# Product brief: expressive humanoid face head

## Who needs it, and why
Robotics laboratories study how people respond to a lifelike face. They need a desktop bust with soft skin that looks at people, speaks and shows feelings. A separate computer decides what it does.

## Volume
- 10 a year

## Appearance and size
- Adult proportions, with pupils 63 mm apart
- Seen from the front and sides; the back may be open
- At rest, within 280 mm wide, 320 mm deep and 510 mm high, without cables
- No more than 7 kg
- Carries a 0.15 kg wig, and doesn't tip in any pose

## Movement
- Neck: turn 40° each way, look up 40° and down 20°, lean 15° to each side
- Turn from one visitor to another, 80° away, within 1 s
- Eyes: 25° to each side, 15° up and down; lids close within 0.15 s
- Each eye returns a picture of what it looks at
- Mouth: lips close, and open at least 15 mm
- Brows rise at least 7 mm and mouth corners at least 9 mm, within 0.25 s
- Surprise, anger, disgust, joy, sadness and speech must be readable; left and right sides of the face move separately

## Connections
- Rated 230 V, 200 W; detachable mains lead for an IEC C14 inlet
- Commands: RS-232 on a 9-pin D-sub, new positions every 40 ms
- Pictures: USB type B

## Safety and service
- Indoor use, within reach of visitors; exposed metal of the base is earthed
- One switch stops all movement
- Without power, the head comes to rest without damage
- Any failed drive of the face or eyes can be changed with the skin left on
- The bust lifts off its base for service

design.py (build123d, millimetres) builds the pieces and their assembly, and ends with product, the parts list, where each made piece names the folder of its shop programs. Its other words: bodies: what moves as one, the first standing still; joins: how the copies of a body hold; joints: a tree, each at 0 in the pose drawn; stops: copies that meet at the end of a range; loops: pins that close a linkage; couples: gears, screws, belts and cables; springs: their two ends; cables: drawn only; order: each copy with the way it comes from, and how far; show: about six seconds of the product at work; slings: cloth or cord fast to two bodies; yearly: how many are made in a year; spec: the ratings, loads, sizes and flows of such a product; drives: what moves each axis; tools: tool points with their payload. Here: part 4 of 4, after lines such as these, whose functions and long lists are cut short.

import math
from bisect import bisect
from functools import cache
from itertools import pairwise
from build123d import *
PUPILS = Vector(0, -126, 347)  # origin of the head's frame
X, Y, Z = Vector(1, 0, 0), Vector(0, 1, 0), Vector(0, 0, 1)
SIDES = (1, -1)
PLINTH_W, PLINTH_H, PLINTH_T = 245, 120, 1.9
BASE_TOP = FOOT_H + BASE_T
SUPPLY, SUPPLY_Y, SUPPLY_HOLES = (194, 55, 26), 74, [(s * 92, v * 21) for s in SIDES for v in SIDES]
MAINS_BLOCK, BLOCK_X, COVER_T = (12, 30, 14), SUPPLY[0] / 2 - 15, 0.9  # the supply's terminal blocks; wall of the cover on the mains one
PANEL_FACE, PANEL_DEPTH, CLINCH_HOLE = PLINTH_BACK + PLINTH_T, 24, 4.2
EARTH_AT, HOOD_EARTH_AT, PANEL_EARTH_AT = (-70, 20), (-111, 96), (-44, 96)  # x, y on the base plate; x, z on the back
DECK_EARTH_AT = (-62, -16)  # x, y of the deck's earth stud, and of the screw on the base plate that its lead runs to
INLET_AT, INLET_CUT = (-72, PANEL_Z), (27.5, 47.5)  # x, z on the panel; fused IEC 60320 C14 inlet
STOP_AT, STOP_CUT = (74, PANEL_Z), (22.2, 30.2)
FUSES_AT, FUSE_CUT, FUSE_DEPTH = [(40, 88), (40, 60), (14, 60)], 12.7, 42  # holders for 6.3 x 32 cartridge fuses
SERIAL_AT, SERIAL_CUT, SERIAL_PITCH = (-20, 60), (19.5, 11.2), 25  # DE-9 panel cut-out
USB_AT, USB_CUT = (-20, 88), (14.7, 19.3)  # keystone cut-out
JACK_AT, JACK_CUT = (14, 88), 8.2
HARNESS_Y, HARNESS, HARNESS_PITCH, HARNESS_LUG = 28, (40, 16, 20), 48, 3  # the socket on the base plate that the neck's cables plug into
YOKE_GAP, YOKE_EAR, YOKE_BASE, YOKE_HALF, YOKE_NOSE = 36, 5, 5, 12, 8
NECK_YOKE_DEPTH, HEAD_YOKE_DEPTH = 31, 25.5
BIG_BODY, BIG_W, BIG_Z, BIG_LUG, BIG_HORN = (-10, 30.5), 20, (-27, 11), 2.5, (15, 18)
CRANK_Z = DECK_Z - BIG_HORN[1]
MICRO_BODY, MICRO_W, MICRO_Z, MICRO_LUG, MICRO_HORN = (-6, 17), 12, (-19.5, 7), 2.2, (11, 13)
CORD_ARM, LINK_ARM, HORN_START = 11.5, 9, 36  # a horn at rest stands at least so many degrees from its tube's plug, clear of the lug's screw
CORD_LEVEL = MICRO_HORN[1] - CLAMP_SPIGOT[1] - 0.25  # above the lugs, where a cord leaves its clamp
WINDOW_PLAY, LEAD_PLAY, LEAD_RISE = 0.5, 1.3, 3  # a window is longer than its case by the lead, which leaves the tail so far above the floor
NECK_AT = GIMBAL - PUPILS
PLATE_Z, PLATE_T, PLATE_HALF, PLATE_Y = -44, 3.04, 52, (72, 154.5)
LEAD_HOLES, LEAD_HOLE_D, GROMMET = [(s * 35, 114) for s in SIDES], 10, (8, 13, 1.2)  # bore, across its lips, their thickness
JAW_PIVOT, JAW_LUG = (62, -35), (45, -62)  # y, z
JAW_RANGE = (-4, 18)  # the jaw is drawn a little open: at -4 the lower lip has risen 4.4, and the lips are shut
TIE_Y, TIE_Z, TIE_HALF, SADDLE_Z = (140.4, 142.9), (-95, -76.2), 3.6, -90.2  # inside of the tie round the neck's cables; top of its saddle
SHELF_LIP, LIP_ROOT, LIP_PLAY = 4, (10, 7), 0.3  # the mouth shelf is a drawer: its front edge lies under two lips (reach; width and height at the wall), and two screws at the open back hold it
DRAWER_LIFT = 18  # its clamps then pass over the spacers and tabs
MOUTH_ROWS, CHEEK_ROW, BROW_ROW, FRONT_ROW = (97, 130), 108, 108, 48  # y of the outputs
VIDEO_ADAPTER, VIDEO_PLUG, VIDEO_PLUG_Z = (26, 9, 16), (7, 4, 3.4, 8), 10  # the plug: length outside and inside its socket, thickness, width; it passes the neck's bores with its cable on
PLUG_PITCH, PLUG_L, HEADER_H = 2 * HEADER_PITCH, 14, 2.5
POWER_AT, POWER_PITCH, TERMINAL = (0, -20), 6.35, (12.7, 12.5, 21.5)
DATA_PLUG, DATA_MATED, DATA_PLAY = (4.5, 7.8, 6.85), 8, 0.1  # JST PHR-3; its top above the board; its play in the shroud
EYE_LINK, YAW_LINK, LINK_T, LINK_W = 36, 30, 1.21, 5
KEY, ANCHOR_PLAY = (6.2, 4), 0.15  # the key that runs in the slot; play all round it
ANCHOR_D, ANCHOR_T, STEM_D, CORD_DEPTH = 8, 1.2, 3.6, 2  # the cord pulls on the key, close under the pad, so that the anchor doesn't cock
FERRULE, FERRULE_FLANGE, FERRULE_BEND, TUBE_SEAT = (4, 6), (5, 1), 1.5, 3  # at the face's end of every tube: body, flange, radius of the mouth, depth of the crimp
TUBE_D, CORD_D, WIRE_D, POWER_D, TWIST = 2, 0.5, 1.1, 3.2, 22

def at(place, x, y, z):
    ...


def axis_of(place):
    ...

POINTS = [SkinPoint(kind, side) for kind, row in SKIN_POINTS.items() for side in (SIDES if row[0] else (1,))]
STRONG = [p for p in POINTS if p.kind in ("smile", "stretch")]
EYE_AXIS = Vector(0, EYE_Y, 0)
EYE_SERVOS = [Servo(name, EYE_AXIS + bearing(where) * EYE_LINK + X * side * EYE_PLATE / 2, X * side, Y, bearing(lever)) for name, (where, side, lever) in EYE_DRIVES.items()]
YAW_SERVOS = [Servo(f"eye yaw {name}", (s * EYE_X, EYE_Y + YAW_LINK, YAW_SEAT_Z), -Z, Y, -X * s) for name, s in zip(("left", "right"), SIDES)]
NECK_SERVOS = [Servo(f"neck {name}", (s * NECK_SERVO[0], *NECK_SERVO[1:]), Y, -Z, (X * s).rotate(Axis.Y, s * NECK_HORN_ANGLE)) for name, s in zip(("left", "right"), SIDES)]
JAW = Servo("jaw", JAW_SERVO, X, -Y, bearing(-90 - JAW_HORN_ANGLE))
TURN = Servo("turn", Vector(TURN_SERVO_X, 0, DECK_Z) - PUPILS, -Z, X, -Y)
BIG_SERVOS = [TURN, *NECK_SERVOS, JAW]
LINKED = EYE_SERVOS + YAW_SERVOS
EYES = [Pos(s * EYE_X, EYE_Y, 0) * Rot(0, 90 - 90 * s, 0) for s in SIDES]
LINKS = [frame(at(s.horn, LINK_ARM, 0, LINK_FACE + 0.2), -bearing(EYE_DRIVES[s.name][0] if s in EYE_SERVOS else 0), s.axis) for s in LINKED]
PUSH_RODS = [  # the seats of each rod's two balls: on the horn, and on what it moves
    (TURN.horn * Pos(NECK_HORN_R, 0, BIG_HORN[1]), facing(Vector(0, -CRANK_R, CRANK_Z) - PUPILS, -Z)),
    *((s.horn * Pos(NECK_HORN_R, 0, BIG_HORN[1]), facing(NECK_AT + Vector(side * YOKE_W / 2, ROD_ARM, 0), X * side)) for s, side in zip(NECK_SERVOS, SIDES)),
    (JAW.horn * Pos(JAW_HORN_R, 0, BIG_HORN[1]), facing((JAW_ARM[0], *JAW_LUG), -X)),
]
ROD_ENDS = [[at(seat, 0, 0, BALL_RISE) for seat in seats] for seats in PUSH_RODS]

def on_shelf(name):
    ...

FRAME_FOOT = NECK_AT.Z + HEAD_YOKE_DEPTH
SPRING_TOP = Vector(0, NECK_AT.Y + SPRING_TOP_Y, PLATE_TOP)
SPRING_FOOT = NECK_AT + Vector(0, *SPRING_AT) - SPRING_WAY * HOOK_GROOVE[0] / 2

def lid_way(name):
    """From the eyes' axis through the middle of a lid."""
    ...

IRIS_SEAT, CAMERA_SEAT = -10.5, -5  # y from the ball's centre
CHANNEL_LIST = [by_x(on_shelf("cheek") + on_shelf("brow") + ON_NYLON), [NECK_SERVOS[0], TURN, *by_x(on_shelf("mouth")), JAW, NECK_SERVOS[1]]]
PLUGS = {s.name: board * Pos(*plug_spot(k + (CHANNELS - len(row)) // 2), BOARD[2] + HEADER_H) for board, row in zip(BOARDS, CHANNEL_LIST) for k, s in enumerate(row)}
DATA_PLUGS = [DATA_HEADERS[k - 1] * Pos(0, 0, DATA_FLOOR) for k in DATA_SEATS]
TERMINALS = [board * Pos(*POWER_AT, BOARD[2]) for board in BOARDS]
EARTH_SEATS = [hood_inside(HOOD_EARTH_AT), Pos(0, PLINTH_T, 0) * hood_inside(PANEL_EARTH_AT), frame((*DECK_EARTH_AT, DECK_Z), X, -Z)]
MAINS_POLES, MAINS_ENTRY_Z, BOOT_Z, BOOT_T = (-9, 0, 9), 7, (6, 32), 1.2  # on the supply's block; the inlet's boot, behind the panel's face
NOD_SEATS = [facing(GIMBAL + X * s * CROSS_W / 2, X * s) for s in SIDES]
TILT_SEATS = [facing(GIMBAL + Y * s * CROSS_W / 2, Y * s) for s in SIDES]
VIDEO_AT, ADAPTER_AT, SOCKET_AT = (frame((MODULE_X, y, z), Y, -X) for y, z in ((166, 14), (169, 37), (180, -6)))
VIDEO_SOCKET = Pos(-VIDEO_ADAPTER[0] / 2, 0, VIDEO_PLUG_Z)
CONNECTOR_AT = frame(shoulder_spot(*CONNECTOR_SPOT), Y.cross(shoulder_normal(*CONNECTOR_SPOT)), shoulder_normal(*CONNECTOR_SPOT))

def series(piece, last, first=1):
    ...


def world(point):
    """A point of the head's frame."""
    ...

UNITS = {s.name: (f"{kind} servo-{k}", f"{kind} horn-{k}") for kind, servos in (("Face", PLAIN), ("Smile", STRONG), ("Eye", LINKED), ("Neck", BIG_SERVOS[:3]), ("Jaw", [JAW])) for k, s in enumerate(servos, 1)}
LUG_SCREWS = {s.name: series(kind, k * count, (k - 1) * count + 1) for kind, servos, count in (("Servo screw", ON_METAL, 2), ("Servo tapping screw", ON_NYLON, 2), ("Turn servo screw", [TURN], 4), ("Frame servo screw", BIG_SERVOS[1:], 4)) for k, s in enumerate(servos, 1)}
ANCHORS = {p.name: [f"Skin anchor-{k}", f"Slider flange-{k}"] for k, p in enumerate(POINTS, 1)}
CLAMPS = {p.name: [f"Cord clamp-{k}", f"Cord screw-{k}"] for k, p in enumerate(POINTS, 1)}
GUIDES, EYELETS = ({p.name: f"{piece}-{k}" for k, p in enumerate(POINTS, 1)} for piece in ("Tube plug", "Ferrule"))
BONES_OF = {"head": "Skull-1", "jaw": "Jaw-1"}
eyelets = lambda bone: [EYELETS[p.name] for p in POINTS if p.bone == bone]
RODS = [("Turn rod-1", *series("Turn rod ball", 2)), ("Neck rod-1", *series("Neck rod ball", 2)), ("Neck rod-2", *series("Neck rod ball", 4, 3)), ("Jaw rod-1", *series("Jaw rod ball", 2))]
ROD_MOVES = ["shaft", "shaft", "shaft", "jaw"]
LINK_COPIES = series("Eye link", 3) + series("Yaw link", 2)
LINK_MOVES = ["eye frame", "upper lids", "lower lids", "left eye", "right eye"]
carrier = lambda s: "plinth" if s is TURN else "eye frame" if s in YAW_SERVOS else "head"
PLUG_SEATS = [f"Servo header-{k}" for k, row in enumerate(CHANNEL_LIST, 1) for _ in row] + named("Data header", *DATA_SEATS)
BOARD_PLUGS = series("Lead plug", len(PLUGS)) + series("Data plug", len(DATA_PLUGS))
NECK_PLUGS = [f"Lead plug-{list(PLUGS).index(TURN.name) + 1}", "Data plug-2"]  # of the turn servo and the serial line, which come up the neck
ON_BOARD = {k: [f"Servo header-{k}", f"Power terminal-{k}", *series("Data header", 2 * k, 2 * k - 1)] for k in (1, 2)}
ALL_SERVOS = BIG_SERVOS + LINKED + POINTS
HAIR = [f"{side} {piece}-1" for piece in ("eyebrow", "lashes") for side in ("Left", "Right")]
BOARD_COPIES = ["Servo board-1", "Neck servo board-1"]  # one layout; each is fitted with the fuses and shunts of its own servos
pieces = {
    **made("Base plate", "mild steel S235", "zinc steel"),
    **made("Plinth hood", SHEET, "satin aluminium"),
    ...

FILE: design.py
cases = lambda servos: [copy for s in servos for copy in (UNITS[s.name][0], *LUG_SCREWS[s.name])]
ball = lambda k, end: [RODS[k][1 + end], f"Ball screw-{2 * k + 1 + end}"]
bodies = {
    "plinth": ["Base plate-1"],
    "shaft": ["Neck shaft-1", "Turn crank-1", "Set screw-1", "Neck yoke-1", "Spring pin-1", *(copy for piece in ("Yoke screw", "Nod stop", "Nod stop screw", "Back stop pin") for copy in series(piece, 2)), *series("Turn bearing inner", 2), *series("Gimbal bearing outer", 2), *ball(0, 1), *ball(1, 1), *ball(2, 1)],
    "cross": ["Gimbal cross-1", "Cable bush-1", *series("Stop pad", 2), *series("Gimbal pin", 4), *series("Gimbal bearing inner", 4)],
    "head": [
        *("Head yoke-1", "Neck frame-1", "Head plate-1", "Bulkhead-1", "Mouth shelf-1", "Cheek shelf-1", "Brow shelf-1", "Eye bracket-1", "Eye pivot-1", "Skull-1", "Upper teeth-1", "Mouth liner-1"),
        *("Face skin-1", "Nape skin-1", *HAIR, "Module bracket-1", "Video module-1", "Camera regulator-1", "Video adapter-1", "Video plug-1"),
        *BOARD_COPIES, "Cable tie-1", *series("Tilt stop screw", 4), *series("Tilt stop", 4), *series("Pivot clip", 2), *series("Gimbal bearing outer", 4, 3), *BOARD_PLUGS,
        *(copy for piece, count in (("Grommet", 2), ("Small insert", 4), ("Large insert", 4), ("Plate screw", 4), ("Bulkhead screw", 4), ("Shelf screw", 6), ("Low spacer", 2), ("Spacer screw", 2), ("Dowel", 4), ("Lug screw", 2), ("Servo header", 2), ("Data header", 4), ("Power terminal", 2), ("Module screw", 2), ("Board spacer", 8), ("Board screw", 8), ("Bracket screw", 2), ("Skull screw", 4), ("Jaw pin", 2), ("Teeth screw", 2)) for copy in series(piece, count)),
        *cases(s for s in ALL_SERVOS if carrier(s) == "head"), *GUIDES.values(), *eyelets("head"),
    ],
    "jaw": ["Jaw-1", "Jaw insert-1", "Lower teeth-1", *series("Jaw bush", 2), *series("Teeth screw", 4, 3), *ball(3, 1), *eyelets("jaw")],
    "eye frame": ["Eye frame-1", "Link screw-6", *cases(YAW_SERVOS)],
    "upper lids": ["Upper lid bar-1", *series("Upper lid", 2), "Link screw-7"],
    "lower lids": ["Lower lid bar-1", *series("Lower lid", 2), "Link screw-8"],
    **{body: [f"{piece}-{k}" for piece in ("Eyeball", "Camera bezel", "Eye camera", "Eye pin", "Link pin")] for k, body in enumerate(LINK_MOVES[3:], 1)},
    **{f"{s.name} horn": [UNITS[s.name][1], *ball(k, 0)] for k, s in enumerate(BIG_SERVOS)},
    **{f"{s.name} rod": [RODS[k][0]] for k, s in enumerate(BIG_SERVOS)},
    **{f"{s.name} horn": [UNITS[s.name][1], f"Link screw-{k}"] for k, s in enumerate(LINKED, 1)},
    **{f"{s.name} link": [copy] for s, copy in zip(LINKED, LINK_COPIES)},
    **{f"{p.name} horn": [UNITS[p.name][1], *CLAMPS[p.name]] for p in POINTS},
    **{f"{p.name} anchor": ANCHORS[p.name] for p in POINTS},
}

hinge = lambda name, on, moves, spot, axis, **more: {"name": name, "type": "hinge", "on": on, "moves": moves, "at": world(spot), "axis": axis, **more}
joints = [
    hinge("neck turn", "plinth", "shaft", NECK_AT - Z * 70, Z, range=[-45, 45]),
    hinge("neck nod", "shaft", "cross", NECK_AT, X, range=[-45, 25]),
    hinge("neck tilt", "cross", "head", NECK_AT, Y, range=[-20, 20]),
    hinge("jaw", "head", "jaw", (0, *JAW_PIVOT), X, range=JAW_RANGE),
    hinge("eye pitch", "head", "eye frame", EYE_AXIS, X, range=[-20, 20]),
    hinge("upper lids", "head", "upper lids", EYE_AXIS, X, range=[-20, 25]),  # the edges of the lids just meet at the ends of their ranges
    hinge("lower lids", "head", "lower lids", EYE_AXIS, X, range=[-6, 9]),
    *(hinge(s.name, "eye frame", body, eye.position, Z, range=[-30, 30]) for s, body, eye in zip(YAW_SERVOS, LINK_MOVES[3:], EYES)),
    *({"name": p.name, "type": "slide", "on": p.bone, "moves": f"{p.name} anchor", "at": world(p.anchor.position), "axis": p.pull, "range": p.travel} for p in POINTS),
    *(hinge(f"{s.name} servo", carrier(s), f"{s.name} horn", at(s.horn, 0, 0, 9), s.axis) for s in BIG_SERVOS + LINKED),
    *(hinge(f"{p.name} servo", "head", f"{p.name} horn", at(p.horn, 0, 0, 9), p.axis, range=sorted(end * p.winding for end in p.travel)) for p in POINTS),
    *({"name": f"{s.name} rod", "type": "ball", "on": f"{s.name} horn", "moves": f"{s.name} rod", "at": world(start), "axis": (end - start).normalized()} for s, (start, end) in zip(BIG_SERVOS, ROD_ENDS)),
    *(hinge(f"{s.name} link", f"{s.name} horn", f"{s.name} link", at(place, 0, 0, LINK_T / 2), s.axis) for s, place in zip(LINKED, LINKS)),
]
loops = [
    *({"between": [f"{s.name} rod", body], "type": "ball", "at": world(end), "axis": axis_of(seats[1])} for s, body, (_, end), seats in zip(BIG_SERVOS, ROD_MOVES, ROD_ENDS, PUSH_RODS)),
    *({"between": [f"{s.name} link", body], "at": world(at(place, EYE_LINK if s in EYE_SERVOS else YAW_LINK, 0, LINK_T / 2)), "axis": s.axis} for s, body, place in zip(LINKED, LINK_MOVES, LINKS)),
]
couples = [{"follows": f"{p.name} servo", "drive": p.name, "ratio": p.winding, "cable": True} for p in POINTS]
stops = [{"joint": p.name, "at": end, "between": [ANCHORS[p.name][0], BONES_OF[p.bone]]} for p in POINTS for end in p.travel]
stops += [{"joint": joint, "at": end, "between": [f"Stop pad-{k}", stop]} for joint, end, k, stop in (
    ("neck nod", 25, 2, "Nod stop screw-1"), ("neck nod", -45, 2, "Back stop pin-1"), ("neck tilt", 20, 1, "Tilt stop screw-1"), ("neck tilt", -20, 1, "Tilt stop screw-2"),
)]

# Peak is the servo's stall torque through its linkage as drawn; rated is about a half to two thirds of it.
# Nod and tilt share two servos, at 14 / 20 and 28 / 20, and reach every corner of their ranges together; the turn is geared 24 / 20.
# The skin asks 1.1 N m of the turn at 45 degrees, and 1 N m of the jaw when the head looks right up.
# A cord's force is that at the horn. Ferrules, tube and slot leave about 45% of it: 5 N rated, where the skin asks 3
MICRO_SPEED = 60 / 0.14
drive = lambda joint, servo, rated, peak, speed, **more: {"joint": joint, "by": UNITS[servo.name], "rated": rated, "peak": peak, "speed": speed, **more}
drives = [
    drive("neck turn", TURN, 1.8, 3.3, 190),
    drive("neck nod", NECK_SERVOS[0], 2.1, 3.9, 320, **{"with": "neck tilt"}),
    drive("neck tilt", NECK_SERVOS[1], 4.2, 7.8, 160, **{"with": "neck nod"}),
    drive("jaw", JAW, 1.3, 2.4, 130),
    *(drive(s.name, s, 0.13, 0.2, 540) for s in LINKED),
    *(drive(p.name, p, *((20, 40) if p in STRONG else (12, 24)), int(MICRO_SPEED / abs(p.winding))) for p in POINTS),
]

# Every machine screw on the neck, the rods and the head goes in with medium thread lock
joins = [
    *([f"Plinth side-{k}", part, "weld"] for k in (1, 2) for part in ("Plinth hood-1", f"Plinth rail-{k}")),  # TIG; then ground flush and brushed by hand
    ["Camera power plug-1", "Camera power jack-1", "press"],  # plugs are held by their spring contacts
    *([foot, "Base plate-1", "glue"] for foot in series("Foot", 4)),
    *([nut, "Plinth hood-1", "press"] for nut in series("Clinch nut", 4)),
    *([part, "Back panel-1", "snap"] for part in ("Mains inlet-1", "Stop switch-1", "Video socket-1")),
    *([a, b, "press"] for a, b in (("Harness plug-1", "Harness socket-1"), ("Video plug-1", "Video adapter-1"), ("Terminal cover-1", "Power supply-1"), ("Inlet boot-1", "Mains inlet-1"))),
    *([pad, "Gimbal cross-1", "glue"] for pad in series("Stop pad", 2)),
    *([ring, "Bearing housing-1", "press"] for ring in series("Turn bearing outer", 2)),  # push fits, shut in by lip, spacer and deck, and by shoulder and crank
    *([ring, "Neck shaft-1", "press"] for ring in series("Turn bearing inner", 2)),
    *([f"Gimbal bearing outer-{k}", "Neck yoke-1" if k < 3 else "Head yoke-1", "press"] for k in range(1, 5)),
    *([part, "Neck yoke-1", "press"] for part in ("Spring pin-1", *series("Back stop pin", 2))),
    ["Cable bush-1", "Gimbal cross-1", "snap"],
    ["Cable tie-1", "Neck frame-1", "tie"],
    *([ring, "Head plate-1", "snap"] for ring in series("Grommet", 2)),
    *([insert, "Neck frame-1", "press"] for insert in series("Small insert", 4) + series("Large insert", 4)),  # all inserts are knurled and melted in
    *([part, "Jaw-1", "press"] for part in ("Jaw insert-1", *series("Jaw bush", 2))),
    *([pin, "Skull-1", "press"] for pin in series("Jaw pin", 2)),
    ["Eye pivot-1", "Eye bracket-1", "press"],
    *([clip, "Eye pivot-1", "snap"] for clip in series("Pivot clip", 2)),
    *([f"{part}-{k}", f"Eyeball-{k}", "glue"] for k in (1, 2) for part in ("Eye pin", "Link pin", "Eye camera", "Camera bezel")),
    *([*ANCHORS[p.name], "glue"] for p in POINTS),
    *([CLAMPS[p.name][0], UNITS[p.name][1], "press"] for p in POINTS),
    *([EYELETS[p.name], BONES_OF[p.bone], "glue"] for p in POINTS),
    *([dowel, "Bulkhead-1", "press"] for dowel in series("Dowel", 4)),
    *([f"{which} lid-{k}", f"{which} lid bar-1", "glue"] for which in ("Upper", "Lower") for k in (1, 2)),
    *([part, BOARD_COPIES[k - 1], "solder"] for k, parts in ON_BOARD.items() for part in parts),
    *([plug, header, "press"] for plug, header in zip(BOARD_PLUGS, PLUG_SEATS)),
    *([part, "Module bracket-1", "glue"] for part in ("Video module-1", "Camera regulator-1", "Video adapter-1")),  # foam tape
    ["Mouth liner-1", "Upper teeth-1", "glue"],
    *([a, b, "glue"] for a, b in (  # peelable adhesive; the face is bonded to the skull at its rear edge only, so that the rest slides
        ("Shoulder skin-1", "Shoulder shell-1"), ("Shoulder connector-1", "Shoulder skin-1"), ("Face skin-1", "Skull-1"), ("Face skin-1", "Jaw-1"),
        *((copy, "Face skin-1") for copy in HAIR),
    )),
    *([a, b, "glue"] for a, b in (("Nape skin-1", "Face skin-1"), ("Face skin-1", "Shoulder skin-1"), ("Nape skin-1", "Shoulder skin-1"))),  # seamed all round with their own rubber, so that the neck stays closed
]


# ---------------------------------------------------------------- Cords and cables, in the head's frame
def cable(d, finish, *runs):
    """Each run is a body and the corners of the way on it; every corner is rounded as widely as its neighbours allow."""
    corners = [(body, world(point)) for body, *points in runs for point in points]
    legs = [b - a for (_, a), (_, b) in zip(corners, corners[1:])]
    ways = [leg.normalized() for leg in legs]
    turns = [0, *(math.tan(math.radians(a.get_angle(b)) / 2) for a, b in zip(ways, ways[1:])), 0]
    room = [leg.length / max(a + b, 0.01) for leg, a, b in zip(legs, turns, turns[1:])]
    through = [[*corners[0], ways[0]]]
    for k, (body, spot) in enumerate(corners[1:], 1):
        reach = turns[k] * min(room[k - 1 : k + 1])
        for way, back in zip(ways[k - 1 : k + 1], (-reach, reach)):
            if (spot + way * back - through[-1][1]).length > 0.5:
                through.append([body, spot + way * back, way])
    return {"d": d, "finish": finish, "through": through}


def twisted(way, colours):
    """Wires of these colours, twisted together along a cable's way."""
    wires, aside, run, radius = [[] for _ in colours], Vector(3, 5, 8), 0, 0.6 * WIRE_D
    stations = [(*a, *b[1:], k / steps, steps) for a, b in pairwise(way["through"]) for steps in [math.ceil((b[1] - a[1]).length * 3 / TWIST)] for k in range(steps)]
    for body, a, u, b, v, t, steps in [*stations, (*way["through"][-1], *way["through"][-1][1:], 0, 1)]:
        span, ahead = (b - a).length, (u * (1 - t) + v * t).normalized()
        middle, aside = a + (b - a) * t + (u - v) * span * t * (1 - t) / 2, (aside - ahead * aside.dot(ahead)).normalized()
        for k, wire in enumerate(wires):
            angle = math.tau * (run / TWIST + k / len(wires))
            out = (aside * math.cos(angle) + ahead.cross(aside) * math.sin(angle)) * radius
            wire.append([body, middle + out, (ahead + ahead.cross(out) * math.tau / TWIST).normalized()])
        run += span / steps
    return [{"d": WIRE_D, "finish": f"{colour} plastic", "through": wire} for colour, wire in zip(colours, wires)]


def sided(side, points):
    """A way on the left, or its mirror image."""
    return [(math.copysign(1, side) * x, y, z) for x, y, z in points]


def in_plinth(*points):
    return ["plinth", *(Vector(point) - PUPILS for point in points)]

TUBE_WAYS = {  # of the left-hand tubes, from the bulkhead to the eyelet
    "forehead": [(10, 23, 63)],
    "brow knit": [(28, 23, 63), (16, 20, 34)],
    "inner brow": [(4, 65, 95), (14, 40, 80), (20, 18, 54)],
    "outer brow": [(23, 66, 91.5), (40, 50, 66)],
    "sneer": [(31, 64, 62), (46, 57, 48), (46, 57, -29), (24, 34, -31)],
    "inner squint": [(38, 66, 60), (49, 61, 48), (49, 61, -25), (23, 32, -23)],
    "outer squint": [(45, 68, 58), (52, 65, 46), (52, 65, -20), (44, 44, -20)],
    "mid upper lip": [(15, 68, -29.5), (9, 50, -37)],
    "upper lip": [(30, 66, -29.5), (22, 42, -36)],
    "smile": [(44, 64, -29.5), (37, 42, -34)],
    "stretch": [(41, 66, -36.5), (33, 40, -40)],
    "mid lower lip": [(15, 66, -29.5), (24, 33, -36), (24, 33, -50), (24, 34, -91)],
    "lower lip": [(12, 66, -36.5), (25, 30, -38), (25, 30, -50), (25, 32, -90)],
    "frown": [(27, 66, -36.5), (28, 31, -39), (28, 31, -50), (28, 35, -88)],
}


def cords(p):
    """A braided cord from the horn's clamp to its knot in the anchor, in a PTFE tube with a plug at one end and a ferrule at the other.
    A tail of 200 runs on from the clamp, and is tucked in with the leads at the back; it isn't drawn"""
    hole, reach = at(p.horn, CORD_ARM, 0, CORD_LEVEL), FERRULE[1] + FERRULE_FLANGE[1]
    start = [p.guide - Y * depth for depth in (reach - TUBE_SEAT, reach)]
    seat = [at(p.eyelet, 0, 0, -depth) for depth in (reach + 6, reach, reach - TUBE_SEAT)]
    near_pivot, *corners = sided(p.guide.X, TUBE_WAYS[p.kind])
    way = [("head", *start, near_pivot), (p.bone, *corners, *seat)]
    mouth = (p.bone, at(p.eyelet, 0, 0, CORD_D / 2), at(p.eyelet, -FERRULE[0] / 2, 0, CORD_D / 2))
    runs = [(f"{p.name} horn", hole), ("head", p.guide - Y * FERRULE_BEND / 4), *way, mouth, (f"{p.name} anchor", *(at(p.anchor, x, 0, -CORD_DEPTH) for x in (KEY[0] / 2, 0)))]
    return [cable(CORD_D, "white plastic", *runs), cable(TUBE_D, "white plastic", *way)]


def up_the_neck(side, row, x, plugged=True):
    """One of seven places in the hollow shaft: from the harness plug up through the gimbal, back between the neck servos, and out at x, well aside of the spring."""
    place = row - 1.5
    u, v, z = side * 1.8, 3.4 * place, -83.1 - 3.5 * place
    y, top = NECK_AT.Y + v, BASE_TOP + 2 * HARNESS[2]
    start = [(u, HARNESS_Y + v, top), (u, HARNESS_Y + v, top + 14 + v / 2)] * plugged
    return [in_plinth(*start, (u, v, CRANK_Z - 20 + v / 2)), ("shaft", (u, y, CRANK_Z - PUPILS.Z), (u, y, NECK_AT.Z - NECK_YOKE_DEPTH + YOKE_BASE)), ("head", (u, y, FRAME_FOOT - YOKE_BASE), (u, y, z), (u, TIE_Y[0] - 0.3, z), (u, TIE_Y[0] + 1, z), (u, 147.5, z), (side * x, 157.5, z))]


def lead(s, k):
    """A servo's three wires to its plug. The slack lies in a loop behind the board; that of the outer channels hangs at the side."""
    end = at(PLUGS[s.name], 0, 0, PLUG_L)
    side, x, swing = s.origin.X, end.X, 1.1 + 0.08 * (k % 4)
    past_terminal = lambda u: math.copysign(max(abs(u), TERMINAL[0] / 2 + 3), x)
    loop = lambda z: [(past_terminal(x * swing), end.Y + 8 + 1.5 * (k % 3), z), (x, end.Y + 8 + 1.5 * (k % 3), end.Z), end]
    from_floor = lambda u, v, floor, run: [at(s.case, u, v, floor), at(s.case, u, v, floor - run)]
    from_tail = lambda run, v=0: [at(s.case, MICRO_BODY[1] + u, v, MICRO_Z[0] + LEAD_RISE) for u in (0, run)]
    hanging = lambda z, n: sided(x, [(42, 127, z), (64 + n, 127, z), (64 + 2 * n, 122 + 2 * n, 5 * n - 26), (70 - n, 146 - n, 4 * n - 24), (66, 142 - 3 * n, 40), (58, 153 + n, 58 - n)])
    under_upper_board = lambda z: [*hanging(z, k % 4), *loop(0)[1:]] if abs(x) > 20 else [(past_terminal((x + side) / 2 + math.copysign(3, x)), 140, z), *loop(38)]
    under_lower_board = lambda u: [(u, 160, -37), *loop(-37)]
    through_plate = lambda v: [*sided(side or -1, [(LEAD_HOLES[0][0] + v, LEAD_HOLES[0][1], z) for z in (-58, PLATE_Z, -36.5)]), *under_lower_board(math.copysign(39 + v, side))]
    if s is TURN:
        start = in_plinth(*(world(spot) for spot in (at(s.case, BIG_BODY[1], 0, 7), at(s.case, BIG_BODY[1] + 12, 0, 7))), (102, 0, 72))
        runs = [start, *up_the_neck(1, 2, 20, plugged=False), ("head", (20, 158, -35), *loop(-35))]
    elif s is JAW:
        side = -1
        runs = [("head", *from_floor(-4, 0, BIG_Z[0], 25), *through_plate(-1.5))]
    elif s in NECK_SERVOS:
        runs = [("head", *from_floor(24, 0, BIG_Z[0], 14), *sided(side, [(36, 82, -88)]), *through_plate(1.5))]
    elif s in YAW_SERVOS:
        runs = [("eye frame", *from_tail(8)), ("head", *sided(side, [(36, 84, 18), (36, 104, 16)]), *under_upper_board(16))]
    elif s in EYE_SERVOS:
        start = from_tail(4, 4 * (s.origin.Z < 0))
        runs = [("head", *start, *sided(start[0].X, [(14 + s.origin.Z / 9, 75, min(s.origin.Z / 2 + 12, 16)), (14 + s.origin.Z / 9, 90, 16)]), *under_upper_board(16))]
    else:
        runs = [("head", *{
            "mouth": lambda: [*from_tail(6), (side, s.origin.Y + 23, 12), (x, 159, 23.5) if abs(x) < TERMINAL[0] else (x, 158, 28), *loop(26)],
            "cheek": lambda: [*from_tail(7), (side, CHEEK_ROW - 24, 23), *under_upper_board(22.3)],
            "brow": lambda: [*from_tail(6), *((side - math.copysign(3, side), BROW_ROW + v, 65.9) for v in (-23, 9)), (1.2 * side, 121, 65.9), (1.2 * side, 126, 79), (x, 138, 78), *loop(74)],
            "front": lambda: [*from_tail(17), (side + 4, 90, 20), (side + 4, 104, 19), *under_upper_board(19)],
        }[s.shelf]())]
    return twisted(cable(2 * WIRE_D, None, *runs), ["black", "red", ("yellow", "orange")[k % 2]])


def power_wires(k):
    """Red and black from the harness plug, up the neck to one board's terminal."""
    wires, x = [], (10, 15)[k]
    for side, colour in zip(SIDES, ("red", "black")):
        entry = [at(TERMINALS[k], -side * POWER_PITCH / 2, -reach, TERMINAL[2] / 3) for reach in ((19, 7, 2), (16, 7, 2))[k]]
        way = [(side * x, 158.5, -45), (side * x, 158.5, entry[0].Z)] if k == 0 else [(side * x, 158, -52)]
        wires.append(cable(POWER_D, f"{colour} plastic", *up_the_neck(side, k, x), ("head", *way, *entry)))
    return wires


def to_socket(contact, x, z):
    """A loop ahead of the harness socket, long enough for the back panel to be drawn out, and into one of its contacts."""
    u, low = 15 - 6 * contact, BASE_TOP + HARNESS[2] / 2
    return [(x, 44, z), (x, -22, z), (u, -22, low), (u, HARNESS_Y - HARNESS[1] / 2, low)]


def camera_lead(k):
    """Out of the back of the eyeball, past the frame, and along the right of the aisle to the video module."""
    side, module_end = SIDES[k], at(VIDEO_AT, -14, 3 * SIDES[k], 7)
    eye = [at(EYES[k], x, y, 0) for x, y in ((1.5, CAMERA_SEAT), (7, 0.5), (12, 14))]
    aisle = [(43, 85, 8), (-46, 85, 8)] if side > 0 else [(-43, 84, 11)]
    return cable(1.2, "black plastic", (LINK_MOVES[3 + k], *eye[:2]), ("eye frame", eye[2]), ("head", (side * 43, 55, 8), *aisle, (-47, 128, module_end.Z), module_end - Y * 14, module_end))


BLOCK_TOP, PANEL_INSIDE, LOGIC_FUSE = BASE_TOP + 2 + MAINS_BLOCK[2], PANEL_FACE - PANEL_DEPTH, FUSES_AT[2]
SMALL_LOADS = [(SERIAL_AT[0] + 6, PANEL_FACE - 9, SERIAL_AT[1]), (JACK_AT[0], PANEL_FACE - 13, JACK_AT[1])]
from_panel = lambda spot, u, v, y: [(spot[0] + u, PANEL_INSIDE, spot[1] + v), (spot[0] + u, y, spot[1] + v)]
from_fuse = lambda spot, u, v, y: [(spot[0] + u, depth, spot[1] + v) for depth in (PANEL_FACE - FUSE_DEPTH, y)]
earth_tag = lambda k, u, drop: [at(EARTH_SEATS[k], u, 14 + down, 2) for down in (0, drop)]
to_mains = lambda k, x: [(u, SUPPLY_Y + MAINS_POLES[k], BASE_TOP + 2 + MAINS_ENTRY_Z) for u in (x, -BLOCK_X - MAINS_BLOCK[0] / 2)]
plug_top = lambda k, out=0: at(DATA_PLUGS[k], 0, 0, DATA_PLUG[2] + out)
over_block = lambda x, y, z: [(x, SUPPLY_Y + y, z), (x, SUPPLY_Y + y, BLOCK_TOP)]
connector = lambda x, y: at(CONNECTOR_AT, x, y, 3.5)

# Rails, each with its source and what it feeds:
#   mains   230 V 2 A     fused, switched inlet under its boot > two double-insulated leads > supply, under its terminal cover
#                         earth to studs on panel and hood, to a screw on the base plate, and on to the supply and to a stud on the deck, which carries the neck's metal
#   servos  5 V 40 A      supply > one pole of the stop switch (4 mm2) > 25 A fuse > harness plug > a red and black pair (2.5 mm2) up the neck > 32 A terminal, for each board
#                         upper board: 5 eye servos of 0.5 A, 13 of brows, squint and sneer of 0.6 A: 10.3 A if all stall
#                         lower board: 3 neck servos of 3 A, the jaw's of 2 A, 4 of 1 A and 8 of 0.6 A for the mouth: 19.8 A if all stall
#                         each servo has its own lead (three wires, 3 A) and channel, with a resettable fuse of 1.1 A (neck and jaw 3 A) against shorts; its position sensor is inside it
#                         each channel's current is measured on a shunt of 100 milliohms (neck and jaw 20), in steps of 3 mA (13 mA)
#   logic   5 V 0.1 A     supply, ahead of the stop switch > 1.6 A fuse > spliced behind the serial socket > with RS-232 through the harness plug to the lower board, and on to the upper
#   cameras 5 V 0.6 A     the same fuse > jack on the back > shoulder connector > video module and 3.3 V regulator > both eye cameras
#   video   USB           video module > in-line plug > down the neck > harness plug > socket on the back panel
# All together take 30.8 A at the most. Each board senses its servo rail, and starts its channels one after another when that comes on.
# A servo that takes over 70% of its stall current for 2 s loses its pulses, and goes limp before it has warmed by 1 K; a red lamp shows it.
# At set-up the same measurement finds the end of each anchor's slot, and the channel's limit is stored just short of it.
# The stop switch cuts all 34 servos, which then go limp. There are no brakes and no fan: the spring and the neck's skin hold the head near upright,
# and from a deep lean it sinks on to the gimbal's rubber pads.
# The cores of the grey and black cables are drawn as one, and the white ones are cords and their tubes, which carry no current
cables = [
    *(one for p in POINTS for one in cords(p)),
    *(wire for k, s in enumerate(CHANNEL_LIST[0] + CHANNEL_LIST[1]) for wire in lead(s, k)),
    *(cable(2.8, f"{colour} plastic", in_plinth(*from_panel(INLET_AT, u, -1.6, 10 - u), (x, 10 - u, 40), *to_mains(k, x))) for k, u, x, colour in ((1, 1.6, -100, "brown"), (2, -1.6, -103, "blue"))),
    cable(2.2, "green plastic", in_plinth(*from_panel(INLET_AT, -1.6, 1.6, 0), (EARTH_AT[0] - 4, 0, 40), (EARTH_AT[0], EARTH_AT[1] + 9.5, 40), (EARTH_AT[0], EARTH_AT[1] + 9.5, BASE_TOP + 3))),
    cable(2.2, "green plastic", in_plinth((EARTH_AT[0], EARTH_AT[1] + 12.5, BASE_TOP + 3), (EARTH_AT[0], EARTH_AT[1] + 12.5, 26), (-97, 40, 22), *to_mains(0, -97))),
    cable(2.2, "green plastic", in_plinth(*from_panel(INLET_AT, 1.6, 1.6, 60), (PANEL_EARTH_AT[0], 60, 68), *earth_tag(1, -1.2, 14)[::-1])),
    cable(2.2, "green plastic", in_plinth(*earth_tag(1, 1.2, 20), (PANEL_EARTH_AT[0] - 10, 48, 60), (HOOD_EARTH_AT[0], 48, 60), *earth_tag(0, 0, 20)[::-1])),
    # the deck's earth lead is long enough for the bust to be lifted out before it is unscrewed
    cable(2.2, "green plastic", in_plinth(*earth_tag(2, 0, 22), (-64, -52, 88), (-108, -52, 78), (-108, -52, 50), (-62, -52, 44), *((DECK_EARTH_AT[0], DECK_EARTH_AT[1] + 11, z) for z in (30, BASE_TOP + 3)))),
    *(cable(3.8, "red plastic", in_plinth(*from_panel(STOP_AT, u, -9, 10), (BLOCK_X + u, 10, 40), *over_block(BLOCK_X + u / 2, -11, 40))) for u in (-5, 5)),
    *(cable(3.8, "red plastic", in_plinth(*from_panel(STOP_AT, u, 9, y), *from_fuse(spot, 2.4, 0, y)[::-1])) for u, y, spot in zip((-5, 5), (52, 48), FUSES_AT)),
    *(cable(POWER_D, "red plastic", in_plinth(*from_fuse(FUSES_AT[k], -2.4, 0, 54), *to_socket(k, 34 - 4 * k, 62 - 8 * k))) for k in (0, 1)),
    *(cable(POWER_D, "black plastic", in_plinth(*over_block(BLOCK_X - 2 + 4 * k, -3, 46 + 4 * k)[::-1], (26, 62, 44 + 4 * k), *to_socket(2 + k, 25, 44 + 4 * k))) for k in (0, 1)),
    *power_wires(0),
    *power_wires(1),
    cable(1.6, "red plastic", in_plinth(*from_fuse(LOGIC_FUSE, 2.4, 0, 46), (60, 46, 54), *over_block(BLOCK_X, 12, 54))),
    *(cable(1.6, "red plastic", in_plinth(*from_fuse(LOGIC_FUSE, -2.4, u, 56), (x + 1.5, 56, z), (x + 1.5, y, z))) for u, (x, y, z) in zip((-2, 2), SMALL_LOADS)),
    *(cable(1.6, "black plastic", in_plinth((x - 1.5, y, z), (x - 1.5, 40, z), (20, 48 + v, 38), *over_block(BLOCK_X, v, 38))) for v, (x, y, z) in zip((3, 7), SMALL_LOADS)),
    cable(3, "grey plastic", in_plinth((SERIAL_AT[0], PANEL_FACE - 9, SERIAL_AT[1]), (SERIAL_AT[0], 70, SERIAL_AT[1]), *to_socket(4, -26, 52))),
    cable(3, "black plastic", in_plinth(*from_panel(USB_AT, 0, 0, 68), *to_socket(5, -32, 62))),
    cable(3, "grey plastic", *up_the_neck(-1, 2, 20), ("head", (-20, 158, -42), plug_top(1, 22) - Z * 20, plug_top(1, 22), plug_top(1))),
    cable(3, "black plastic", *up_the_neck(-1, 3, 24), ("head", (-24, 158, -56), (-48, 160, -34), *(at(SOCKET_AT * VIDEO_SOCKET, u, v, 0) for u, v in ((-21, 22), (-21, 0), (-VIDEO_PLUG[0], 0))))),
    cable(3, "grey plastic", ("head", plug_top(2), plug_top(2, 25), plug_top(2, 25) + Z * 53, plug_top(0, 26) - X * 4, plug_top(0))),
    camera_lead(0),
    camera_lead(1),
    cable(1.6, "black plastic", ("head", at(ADAPTER_AT, 11, 0, 2), at(ADAPTER_AT, 22, 0, 2), at(VIDEO_AT, 25, 8, 6), at(VIDEO_AT, 14, 8, 6))),
    cable(2.2, "black plastic", ("head", at(VIDEO_AT, 14, -4, 6), at(VIDEO_AT, 38, -4, 6), at(SOCKET_AT, 24, 0, 8), at(SOCKET_AT, 13, 0, 8))),
    cable(3.5, "black plastic", in_plinth((JACK_AT[0], PANEL_FACE + 12, JACK_AT[1]), (JACK_AT[0], PANEL_FACE + 26, JACK_AT[1]), (34, PANEL_FACE + 22, 135), (62, 84, 166)), ("plinth", connector(30, 0), connector(13, 0))),
    # a loop behind the neck pays out for turn and nod
    *(cable(1.6, f"{colour} plastic", ("plinth", connector(-13, u), connector(-28, u), (-8 + u, 206, -138 - u), (44 + u, 204, -126 - u), (44 + u, 198, -84 + u)), ("head", (-4, 198, -58 + u), (-40, 184 + u, -44), (-65.5 + u / 3, 160, -26), at(VIDEO_AT, -6, 13, 3.5 - u / 3))) for u, colour in ((-3, "red"), (3, "black"))),
]


def put(copies, way, travel=30, **more):
    return {"put": [copies] if isinstance(copies, str) else list(copies), "from": way, "travel": travel, **more}


first = lambda copy: {"put": [copy]}
group = lambda name, *steps: {"group": name, "steps": list(steps)}


def fit_servos(servos):
    """Each servo drops into its window, and is screwed down."""
    return [step for s in servos for step in (put(UNITS[s.name], s.axis, 45 if s in BIG_SERVOS else 30), put(LUG_SCREWS[s.name], s.axis, 14))]


def load_shelf(name):
    """No servo goes in before the neighbour that its horn reaches over. Each has had its clamp pressed in on the bench."""
    steps = []
    for p in sorted(on_shelf(name), key=lambda p: -p.way * p.origin.X):
        steps += [group(p.name, {"put": list(UNITS[p.name])}, put(CLAMPS[p.name][0], p.axis, 8)), put(f"@{p.name}", p.axis), put(LUG_SCREWS[p.name], p.axis, 14)]
    return steps


def plug_tubes(points, aisle):
    """These long tubes come up from below along the aisle at that x; each cord, pulled from behind, leads its tube's plug into the seat."""
    return [{"put": [GUIDES[p.name]], "path": [-Y * (FERRULE[1] + 4), -Z * 3, X * (aisle(p) - p.guide.X), -Z * (p.guide.Z + 140)]} for p in points]


def fit_rod(k):
    ways = [axis_of(seat) for seat in PUSH_RODS[k]]
    return [put(RODS[k], (ways[0] + ways[1]).normalized(), 20), *(put(f"Ball screw-{2 * k + 1 + end}", way, 14) for end, way in enumerate(ways))]


def fit_link(k):
    """A link goes on its horn."""
    return [put(f"Eye link-{k}", EYE_SERVOS[k - 1].axis, 10), put(f"Link screw-{k}", EYE_SERVOS[k - 1].axis, 14)]


def fit_anchors(bone):
    return [put(copy, axis_of(p.anchor) * way, 8) for p in POINTS if p.bone == bone for copy, way in zip([EYELETS[p.name], *ANCHORS[p.name]], (-1, 1, -1))]


def fit_earth(k):
    """The stud goes in from behind; washer, tag and nut come up from below."""
    return [put(f"Earth stud-{k}", Y), *({"put": [copy], "path": [-Y * 8, -Z * PLINTH_H]} for copy in (f"Toothed washer-{k + 2}", f"Earth tag-{k + 2}", f"Earth nut-{k}"))]


def fit_board(k):
    spacers, screws = (series(piece, 4 * k, 4 * k - 3) for piece in ("Board spacer", "Board screw"))
    return [group(f"board {k}", first(BOARD_COPIES[k - 1]), put(ON_BOARD[k], Y)), put(spacers, Y), put(f"@board {k}", Y, 60), put(screws, Y)]


# Leads are plugged and cords threaded as each group goes in; the skins are stretched over, not slid on
# The supply and the harness socket are wired while the base plate is open; their leads reach out of the hood's window to the back panel.
# Each tube is crimped at both ends on the bench, and glued into skull or jaw only. With the skull standing off, the cords' tails go through
# their seats and clamps; they guide the plugs in as it slides home, and are clamped from the open back. It comes off again the same way.
# The neck's cables are fed up through shaft, bush and frame with their ends on: the widest, the data plug, is 9 across its corners, in 14.4.
# To set a cord or change a face servo, the boards are unscrewed and the clamps slackened from behind; the skin stays on, and the shelf draws out along the tails.
# For other service the panel comes off, the harness plug is pulled through the window, and the four lower post screws free the bust.
order = [
    first("Base plate-1"),
    put(series("Foot", 4), -Z),
    put("Power supply-1", Z), put(series("Supply screw", 4), Z), *(put(f"{piece}-1", Z) for piece in ("Earth tag", "Toothed washer", "Earth screw")),
    put("Terminal cover-1", Z), put("Harness socket-1", Z), put(series("Harness screw", 2), Z),
    put(series("Post", 4), Z), put(series("Post screw", 4), -Z),
    group(
        "neck post",
        first("Bearing housing-1"),
        put(["Turn bearing outer-2", "Turn bearing inner-2"], -Z, 40),  # pressed by its outer ring
        put("Neck shaft-1", Z, 70),  # a tube anvil backs the inner ring, through the housing's open foot
        put("Race spacer-1", -Z, 55),
        put(["Turn bearing outer-1", "Turn bearing inner-1"], -Z, 40),  # a flat sleeve presses both rings, while a stepped nest backs the flanges of shaft and housing
        put("Deck-1", -Z), put(series("Housing screw", 2) + series("Turn stop", 2), -Z), put(series("Turn stop screw", 2), -Z),
        put("Turn crank-1", -Z), put("Set screw-1", Y),
        *fit_servos([TURN]), *fit_rod(0),
        put("Deck earth stud-1", Z), *(put(copy, -Z) for copy in ("Toothed washer-5", "Earth tag-5", "Earth nut-3")),
    ),
    *(put(f"{piece}-2", Z) for piece in ("Earth tag", "Toothed washer", "Earth screw")),  # while the neck post still lies beside the base, on its earth lead
    put("@neck post", Z, 40), put(series("Post screw", 8, 5), Z), put("Harness plug-1", Z, 12),
    group("plinth", first("Plinth hood-1"), put(series("Clinch nut", 4), -Y), put("Plinth side-1", X), put("Plinth side-2", -X), put(series("Plinth rail", 2), -Z), *fit_earth(1)),
    put("@plinth", Z, 200), put(series("Case screw", 4), -Z),
    group(
        "back panel",
        first("Back panel-1"), *fit_earth(2),
        put([*series("Fuse holder", 2), "Logic fuse holder-1"], Y, 60), put(series("Fuse holder nut", 3), -Y, 60), put("Camera power jack-1", Y), put("Jack nut-1", -Y),
        put("Serial socket-1", Y), put(series("Screwlock", 2), Y), put(series("Screwlock nut", 2), -Y),
        put(["Mains inlet-1", "Stop switch-1", "Video socket-1"], Y, 40), put("Inlet boot-1", -Y),
    ),
    put("@back panel", Y, 60), put(series("Panel screw", 4), Y), put("Camera power plug-1", Y),
    put("Shoulder shell-1", Z, 90), put(series("Shell screw", 4), Z, 70), put("Shoulder skin-1", Z, 100), put("Shoulder connector-1", axis_of(CONNECTOR_AT)),
    group("neck yoke", first("Neck yoke-1"), put("Back stop pin-1", X, 14), put("Back stop pin-2", -X, 14), put("Spring pin-1", X, 50)),
    put("@neck yoke", Z), put(series("Yoke screw", 2) + series("Nod stop", 2), Z, 45), put(series("Nod stop screw", 2), Z, 45),
    group("cross", first("Gimbal cross-1"), put("Cable bush-1", Z), put("Stop pad-1", Z), put("Stop pad-2", -Z)), put("@cross", Z),
    *(step for k, seat in enumerate(NOD_SEATS, 1) for step in (put([f"Gimbal bearing outer-{k}", f"Gimbal bearing inner-{k}"], axis_of(seat), 8), put(f"Gimbal pin-{k}", axis_of(seat), 16))),
    group(
        "head",
        first("Head plate-1"), put(series("Grommet", 2), Z, 10),
        group("bulkhead", first("Bulkhead-1"), put(series("Dowel", 4), -Y, 12), *load_shelf("front")),
        put("@bulkhead", Z), put(series("Bulkhead screw", 4), -Z),
        group(
            "neck frame",
            first("Neck frame-1"), put(series("Small insert", 4), -Z, 10), put(series("Large insert", 4), Z, 10),
            put("Head yoke-1", -Z), put(series("Tilt stop", 4), -Z, 40), put(series("Tilt stop screw", 4), -Z, 40),
            *(put([f"Gimbal bearing outer-{k}", f"Gimbal bearing inner-{k}"], axis_of(seat), 8) for k, seat in enumerate(TILT_SEATS, 3)),
            *fit_servos(BIG_SERVOS[1:]),
        ),
        put("@neck frame", -Z), put(series("Plate screw", 4), Z),
        group(
            "eye unit",
            first("Eye bracket-1"), *fit_servos(EYE_SERVOS), *fit_link(1), *fit_link(2),
            group("eye frame", first("Eye frame-1"), *fit_servos(YAW_SERVOS)),
            {"put": ["@eye frame"], "path": [-Y * 2, -Z * 70]}, put("Upper lid bar-1", lid_way("upper lids")), put("Lower lid bar-1", lid_way("lower lids")), put("Eye pivot-1", X, 60), put(series("Pivot clip", 2), -Y),
            *fit_link(3), *(put(f"Link screw-{k}", s.axis, 14) for k, s in enumerate(EYE_SERVOS, 6)),
            *(step for k in (1, 2) for step in (
                group(f"eye {k}", first(f"Eyeball-{k}"), put(f"Eye camera-{k}", -Y), put(f"Camera bezel-{k}", -Y)),
                put(f"@eye {k}", -Y), put(f"Eye pin-{k}", Z), put(f"Yaw link-{k}", Y, 20), put(f"Link pin-{k}", -Z), put(f"Link screw-{k + 3}", -Z),
            )),
            put(series("Upper lid", 2), lid_way("upper lids")), put(series("Lower lid", 2), lid_way("lower lids")),
        ),
        put("@eye unit", -Y, 60), put(series("Bracket screw", 2), Y),
        group("cheek shelf", first("Cheek shelf-1"), *load_shelf("cheek")),
        put("@cheek shelf", Y, 60), put(series("Shelf screw", 4), Z, 14),
        group("brow shelf", first("Brow shelf-1"), *load_shelf("brow")),
        put("@brow shelf", Z, 40), put(series("Shelf screw", 6, 5), Z, 14),
        group("skull", first("Skull-1"), *fit_anchors("head"), put("Upper teeth-1", -Z), put(series("Teeth screw", 2), -Z), put("Mouth liner-1", Y, 10)),
        put(["@skull", *(GUIDES[p.name] for p in POINTS if p.bone == "head" and p.kind != "sneer")], -Y, 120),  # the plugs come with it, on their tubes
        *plug_tubes([p for p in POINTS if p.kind == "sneer"], lambda p: p.side * 46), put(series("Lug screw", 2), Y), put(series("Skull screw", 4), -Z),
        group("jaw", first("Jaw-1"), put("Jaw insert-1", -X, 8), put("Jaw bush-1", X, 8), put("Jaw bush-2", -X, 8), *fit_anchors("jaw"), put("Lower teeth-1", Z), put(series("Teeth screw", 4, 3), Z), put(RODS[3], -X, 20), put("Ball screw-8", -X, 14)),
        put("@jaw", -Z, 60), *plug_tubes([p for p in POINTS if p.bone == "jaw"], lambda p: -36), put("Jaw pin-1", X), put("Jaw pin-2", -X), put("Ball screw-7", X, 14),
        put(series("Low spacer", 2), Z, 10),
        group("mouth shelf", first("Mouth shelf-1"), *load_shelf("mouth")),
        {"put": ["@mouth shelf"], "path": [Y * (SHELF_LIP + 0.5), Z * DRAWER_LIFT, Y * 90]}, put("Module bracket-1", Z), put(series("Spacer screw", 2) + series("Module screw", 2), Z, 14),
        *(put(CLAMPS[p.name][1], axis_of(p.clamp_screw), 8) for p in POINTS),
        *fit_board(1), *fit_board(2), put([plug for plug in BOARD_PLUGS if plug not in NECK_PLUGS], Y, 12),
        put(["Video module-1", "Camera regulator-1", "Video adapter-1"], -X),
    ),
    put("@head", Z, 40), put("Gimbal pin-3", Y, 16), put("Gimbal pin-4", -Y, 16),
    put(NECK_PLUGS, Y, 12), put("Video plug-1", -Y, 8), {"put": ["Cable tie-1"], "in_place": "tied"},
    put("Balance spring-1", Y), *fit_rod(1), *fit_rod(2),
    put("Face skin-1", -Y, 150), put("Nape skin-1", Y, 80), put(HAIR, -Y),
]

pair = lambda kind, value: {f"{kind} left": value, f"{kind} right": value}
show = [
    {"move": {**pair("eye yaw", -26), "eye pitch": -8, "upper lids": -8, "forehead": 5, "jaw": -4}, "seconds": 0.4},
    {"move": {"neck turn": -25, **pair("eye yaw", -4), "eye pitch": 0, "upper lids": 0}, "seconds": 0.7},
    {"move": {"upper lids": 25, "lower lids": -6}, "seconds": 0.2},
    {"move": {"upper lids": -14, "lower lids": 2, "forehead": 10, **pair("inner brow", 7), **pair("outer brow", 4), "jaw": 10, "mid lower lip": 4, **pair("lower lip", 4)}, "seconds": 0.4},
    {"move": {**pair("eye yaw", 26), "jaw": -4, "mid lower lip": 0, **pair("lower lip", 0), "upper lids": 0, "forehead": 5, **pair("inner brow", 0), **pair("outer brow", 0)}, "seconds": 0.4},
    {"move": {"neck turn": 25, **pair("eye yaw", 4), "jaw": 7, "forehead": 0, **pair("brow knit", 6), **pair("frown", 6), **pair("sneer", 4)}, "seconds": 1},
    {"move": {"neck turn": 0, **pair("eye yaw", 0), "jaw": -4, "forehead": 5, **pair("brow knit", 0), **pair("frown", 0), **pair("sneer", 0)}, "seconds": 0.5},
    {"move": {"neck nod": 14, "eye pitch": -12}, "seconds": 0.5},
    {"move": {"neck nod": -22, "eye pitch": 12, "upper lids": 6, "lower lids": 5, "jaw": 6}, "seconds": 0.8},
    {"move": {"neck nod": 0, "neck tilt": 11, "eye pitch": 0, "upper lids": 0, "lower lids": -6, "jaw": 4, **pair("smile", 11), **pair("stretch", 5), **pair("upper lip", 4), "mid upper lip": 4, **pair("inner squint", 4), **pair("outer squint", 4)}, "seconds": 0.7},
    {"move": {"neck tilt": -11}, "seconds": 0.6},
    {"move": {"neck tilt": 0, "jaw": 0, "lower lids": 0, **{p.name: 0 for p in POINTS}}, "seconds": 0.5},
]

product = {
    "name": "Android bust with an expressive face",
    "yearly": 10,
    "pieces": pieces,
    "bodies": bodies,
    "joins": joins,
    "joints": joints,
    "loops": loops,
    "couples": couples,
    "stops": stops,
    "drives": drives,
    "springs": [{"copy": "Balance spring-1", "from": ["shaft", world(SPRING_FOOT)], "to": ["head", world(SPRING_TOP)]}],
    # The face is fast to the skull and the chin, and the shoulders' skin to its shell and to the neck's skins: each stretches between them.
    "slings": [["Face skin-1", "head", "jaw"], ["Shoulder skin-1", "plinth", "head"]],
    "tools": [{"on": "Skull-1", "at": world((0, 70, 100)), "payload_kg": 0.15}],  # a wig
    "cables": cables,
    "order": order,
    "show": show,
    "spec": {"grams": 6000, "size": [PLINTH_W, None, 457], "volts": 230, "watts": 200},
}
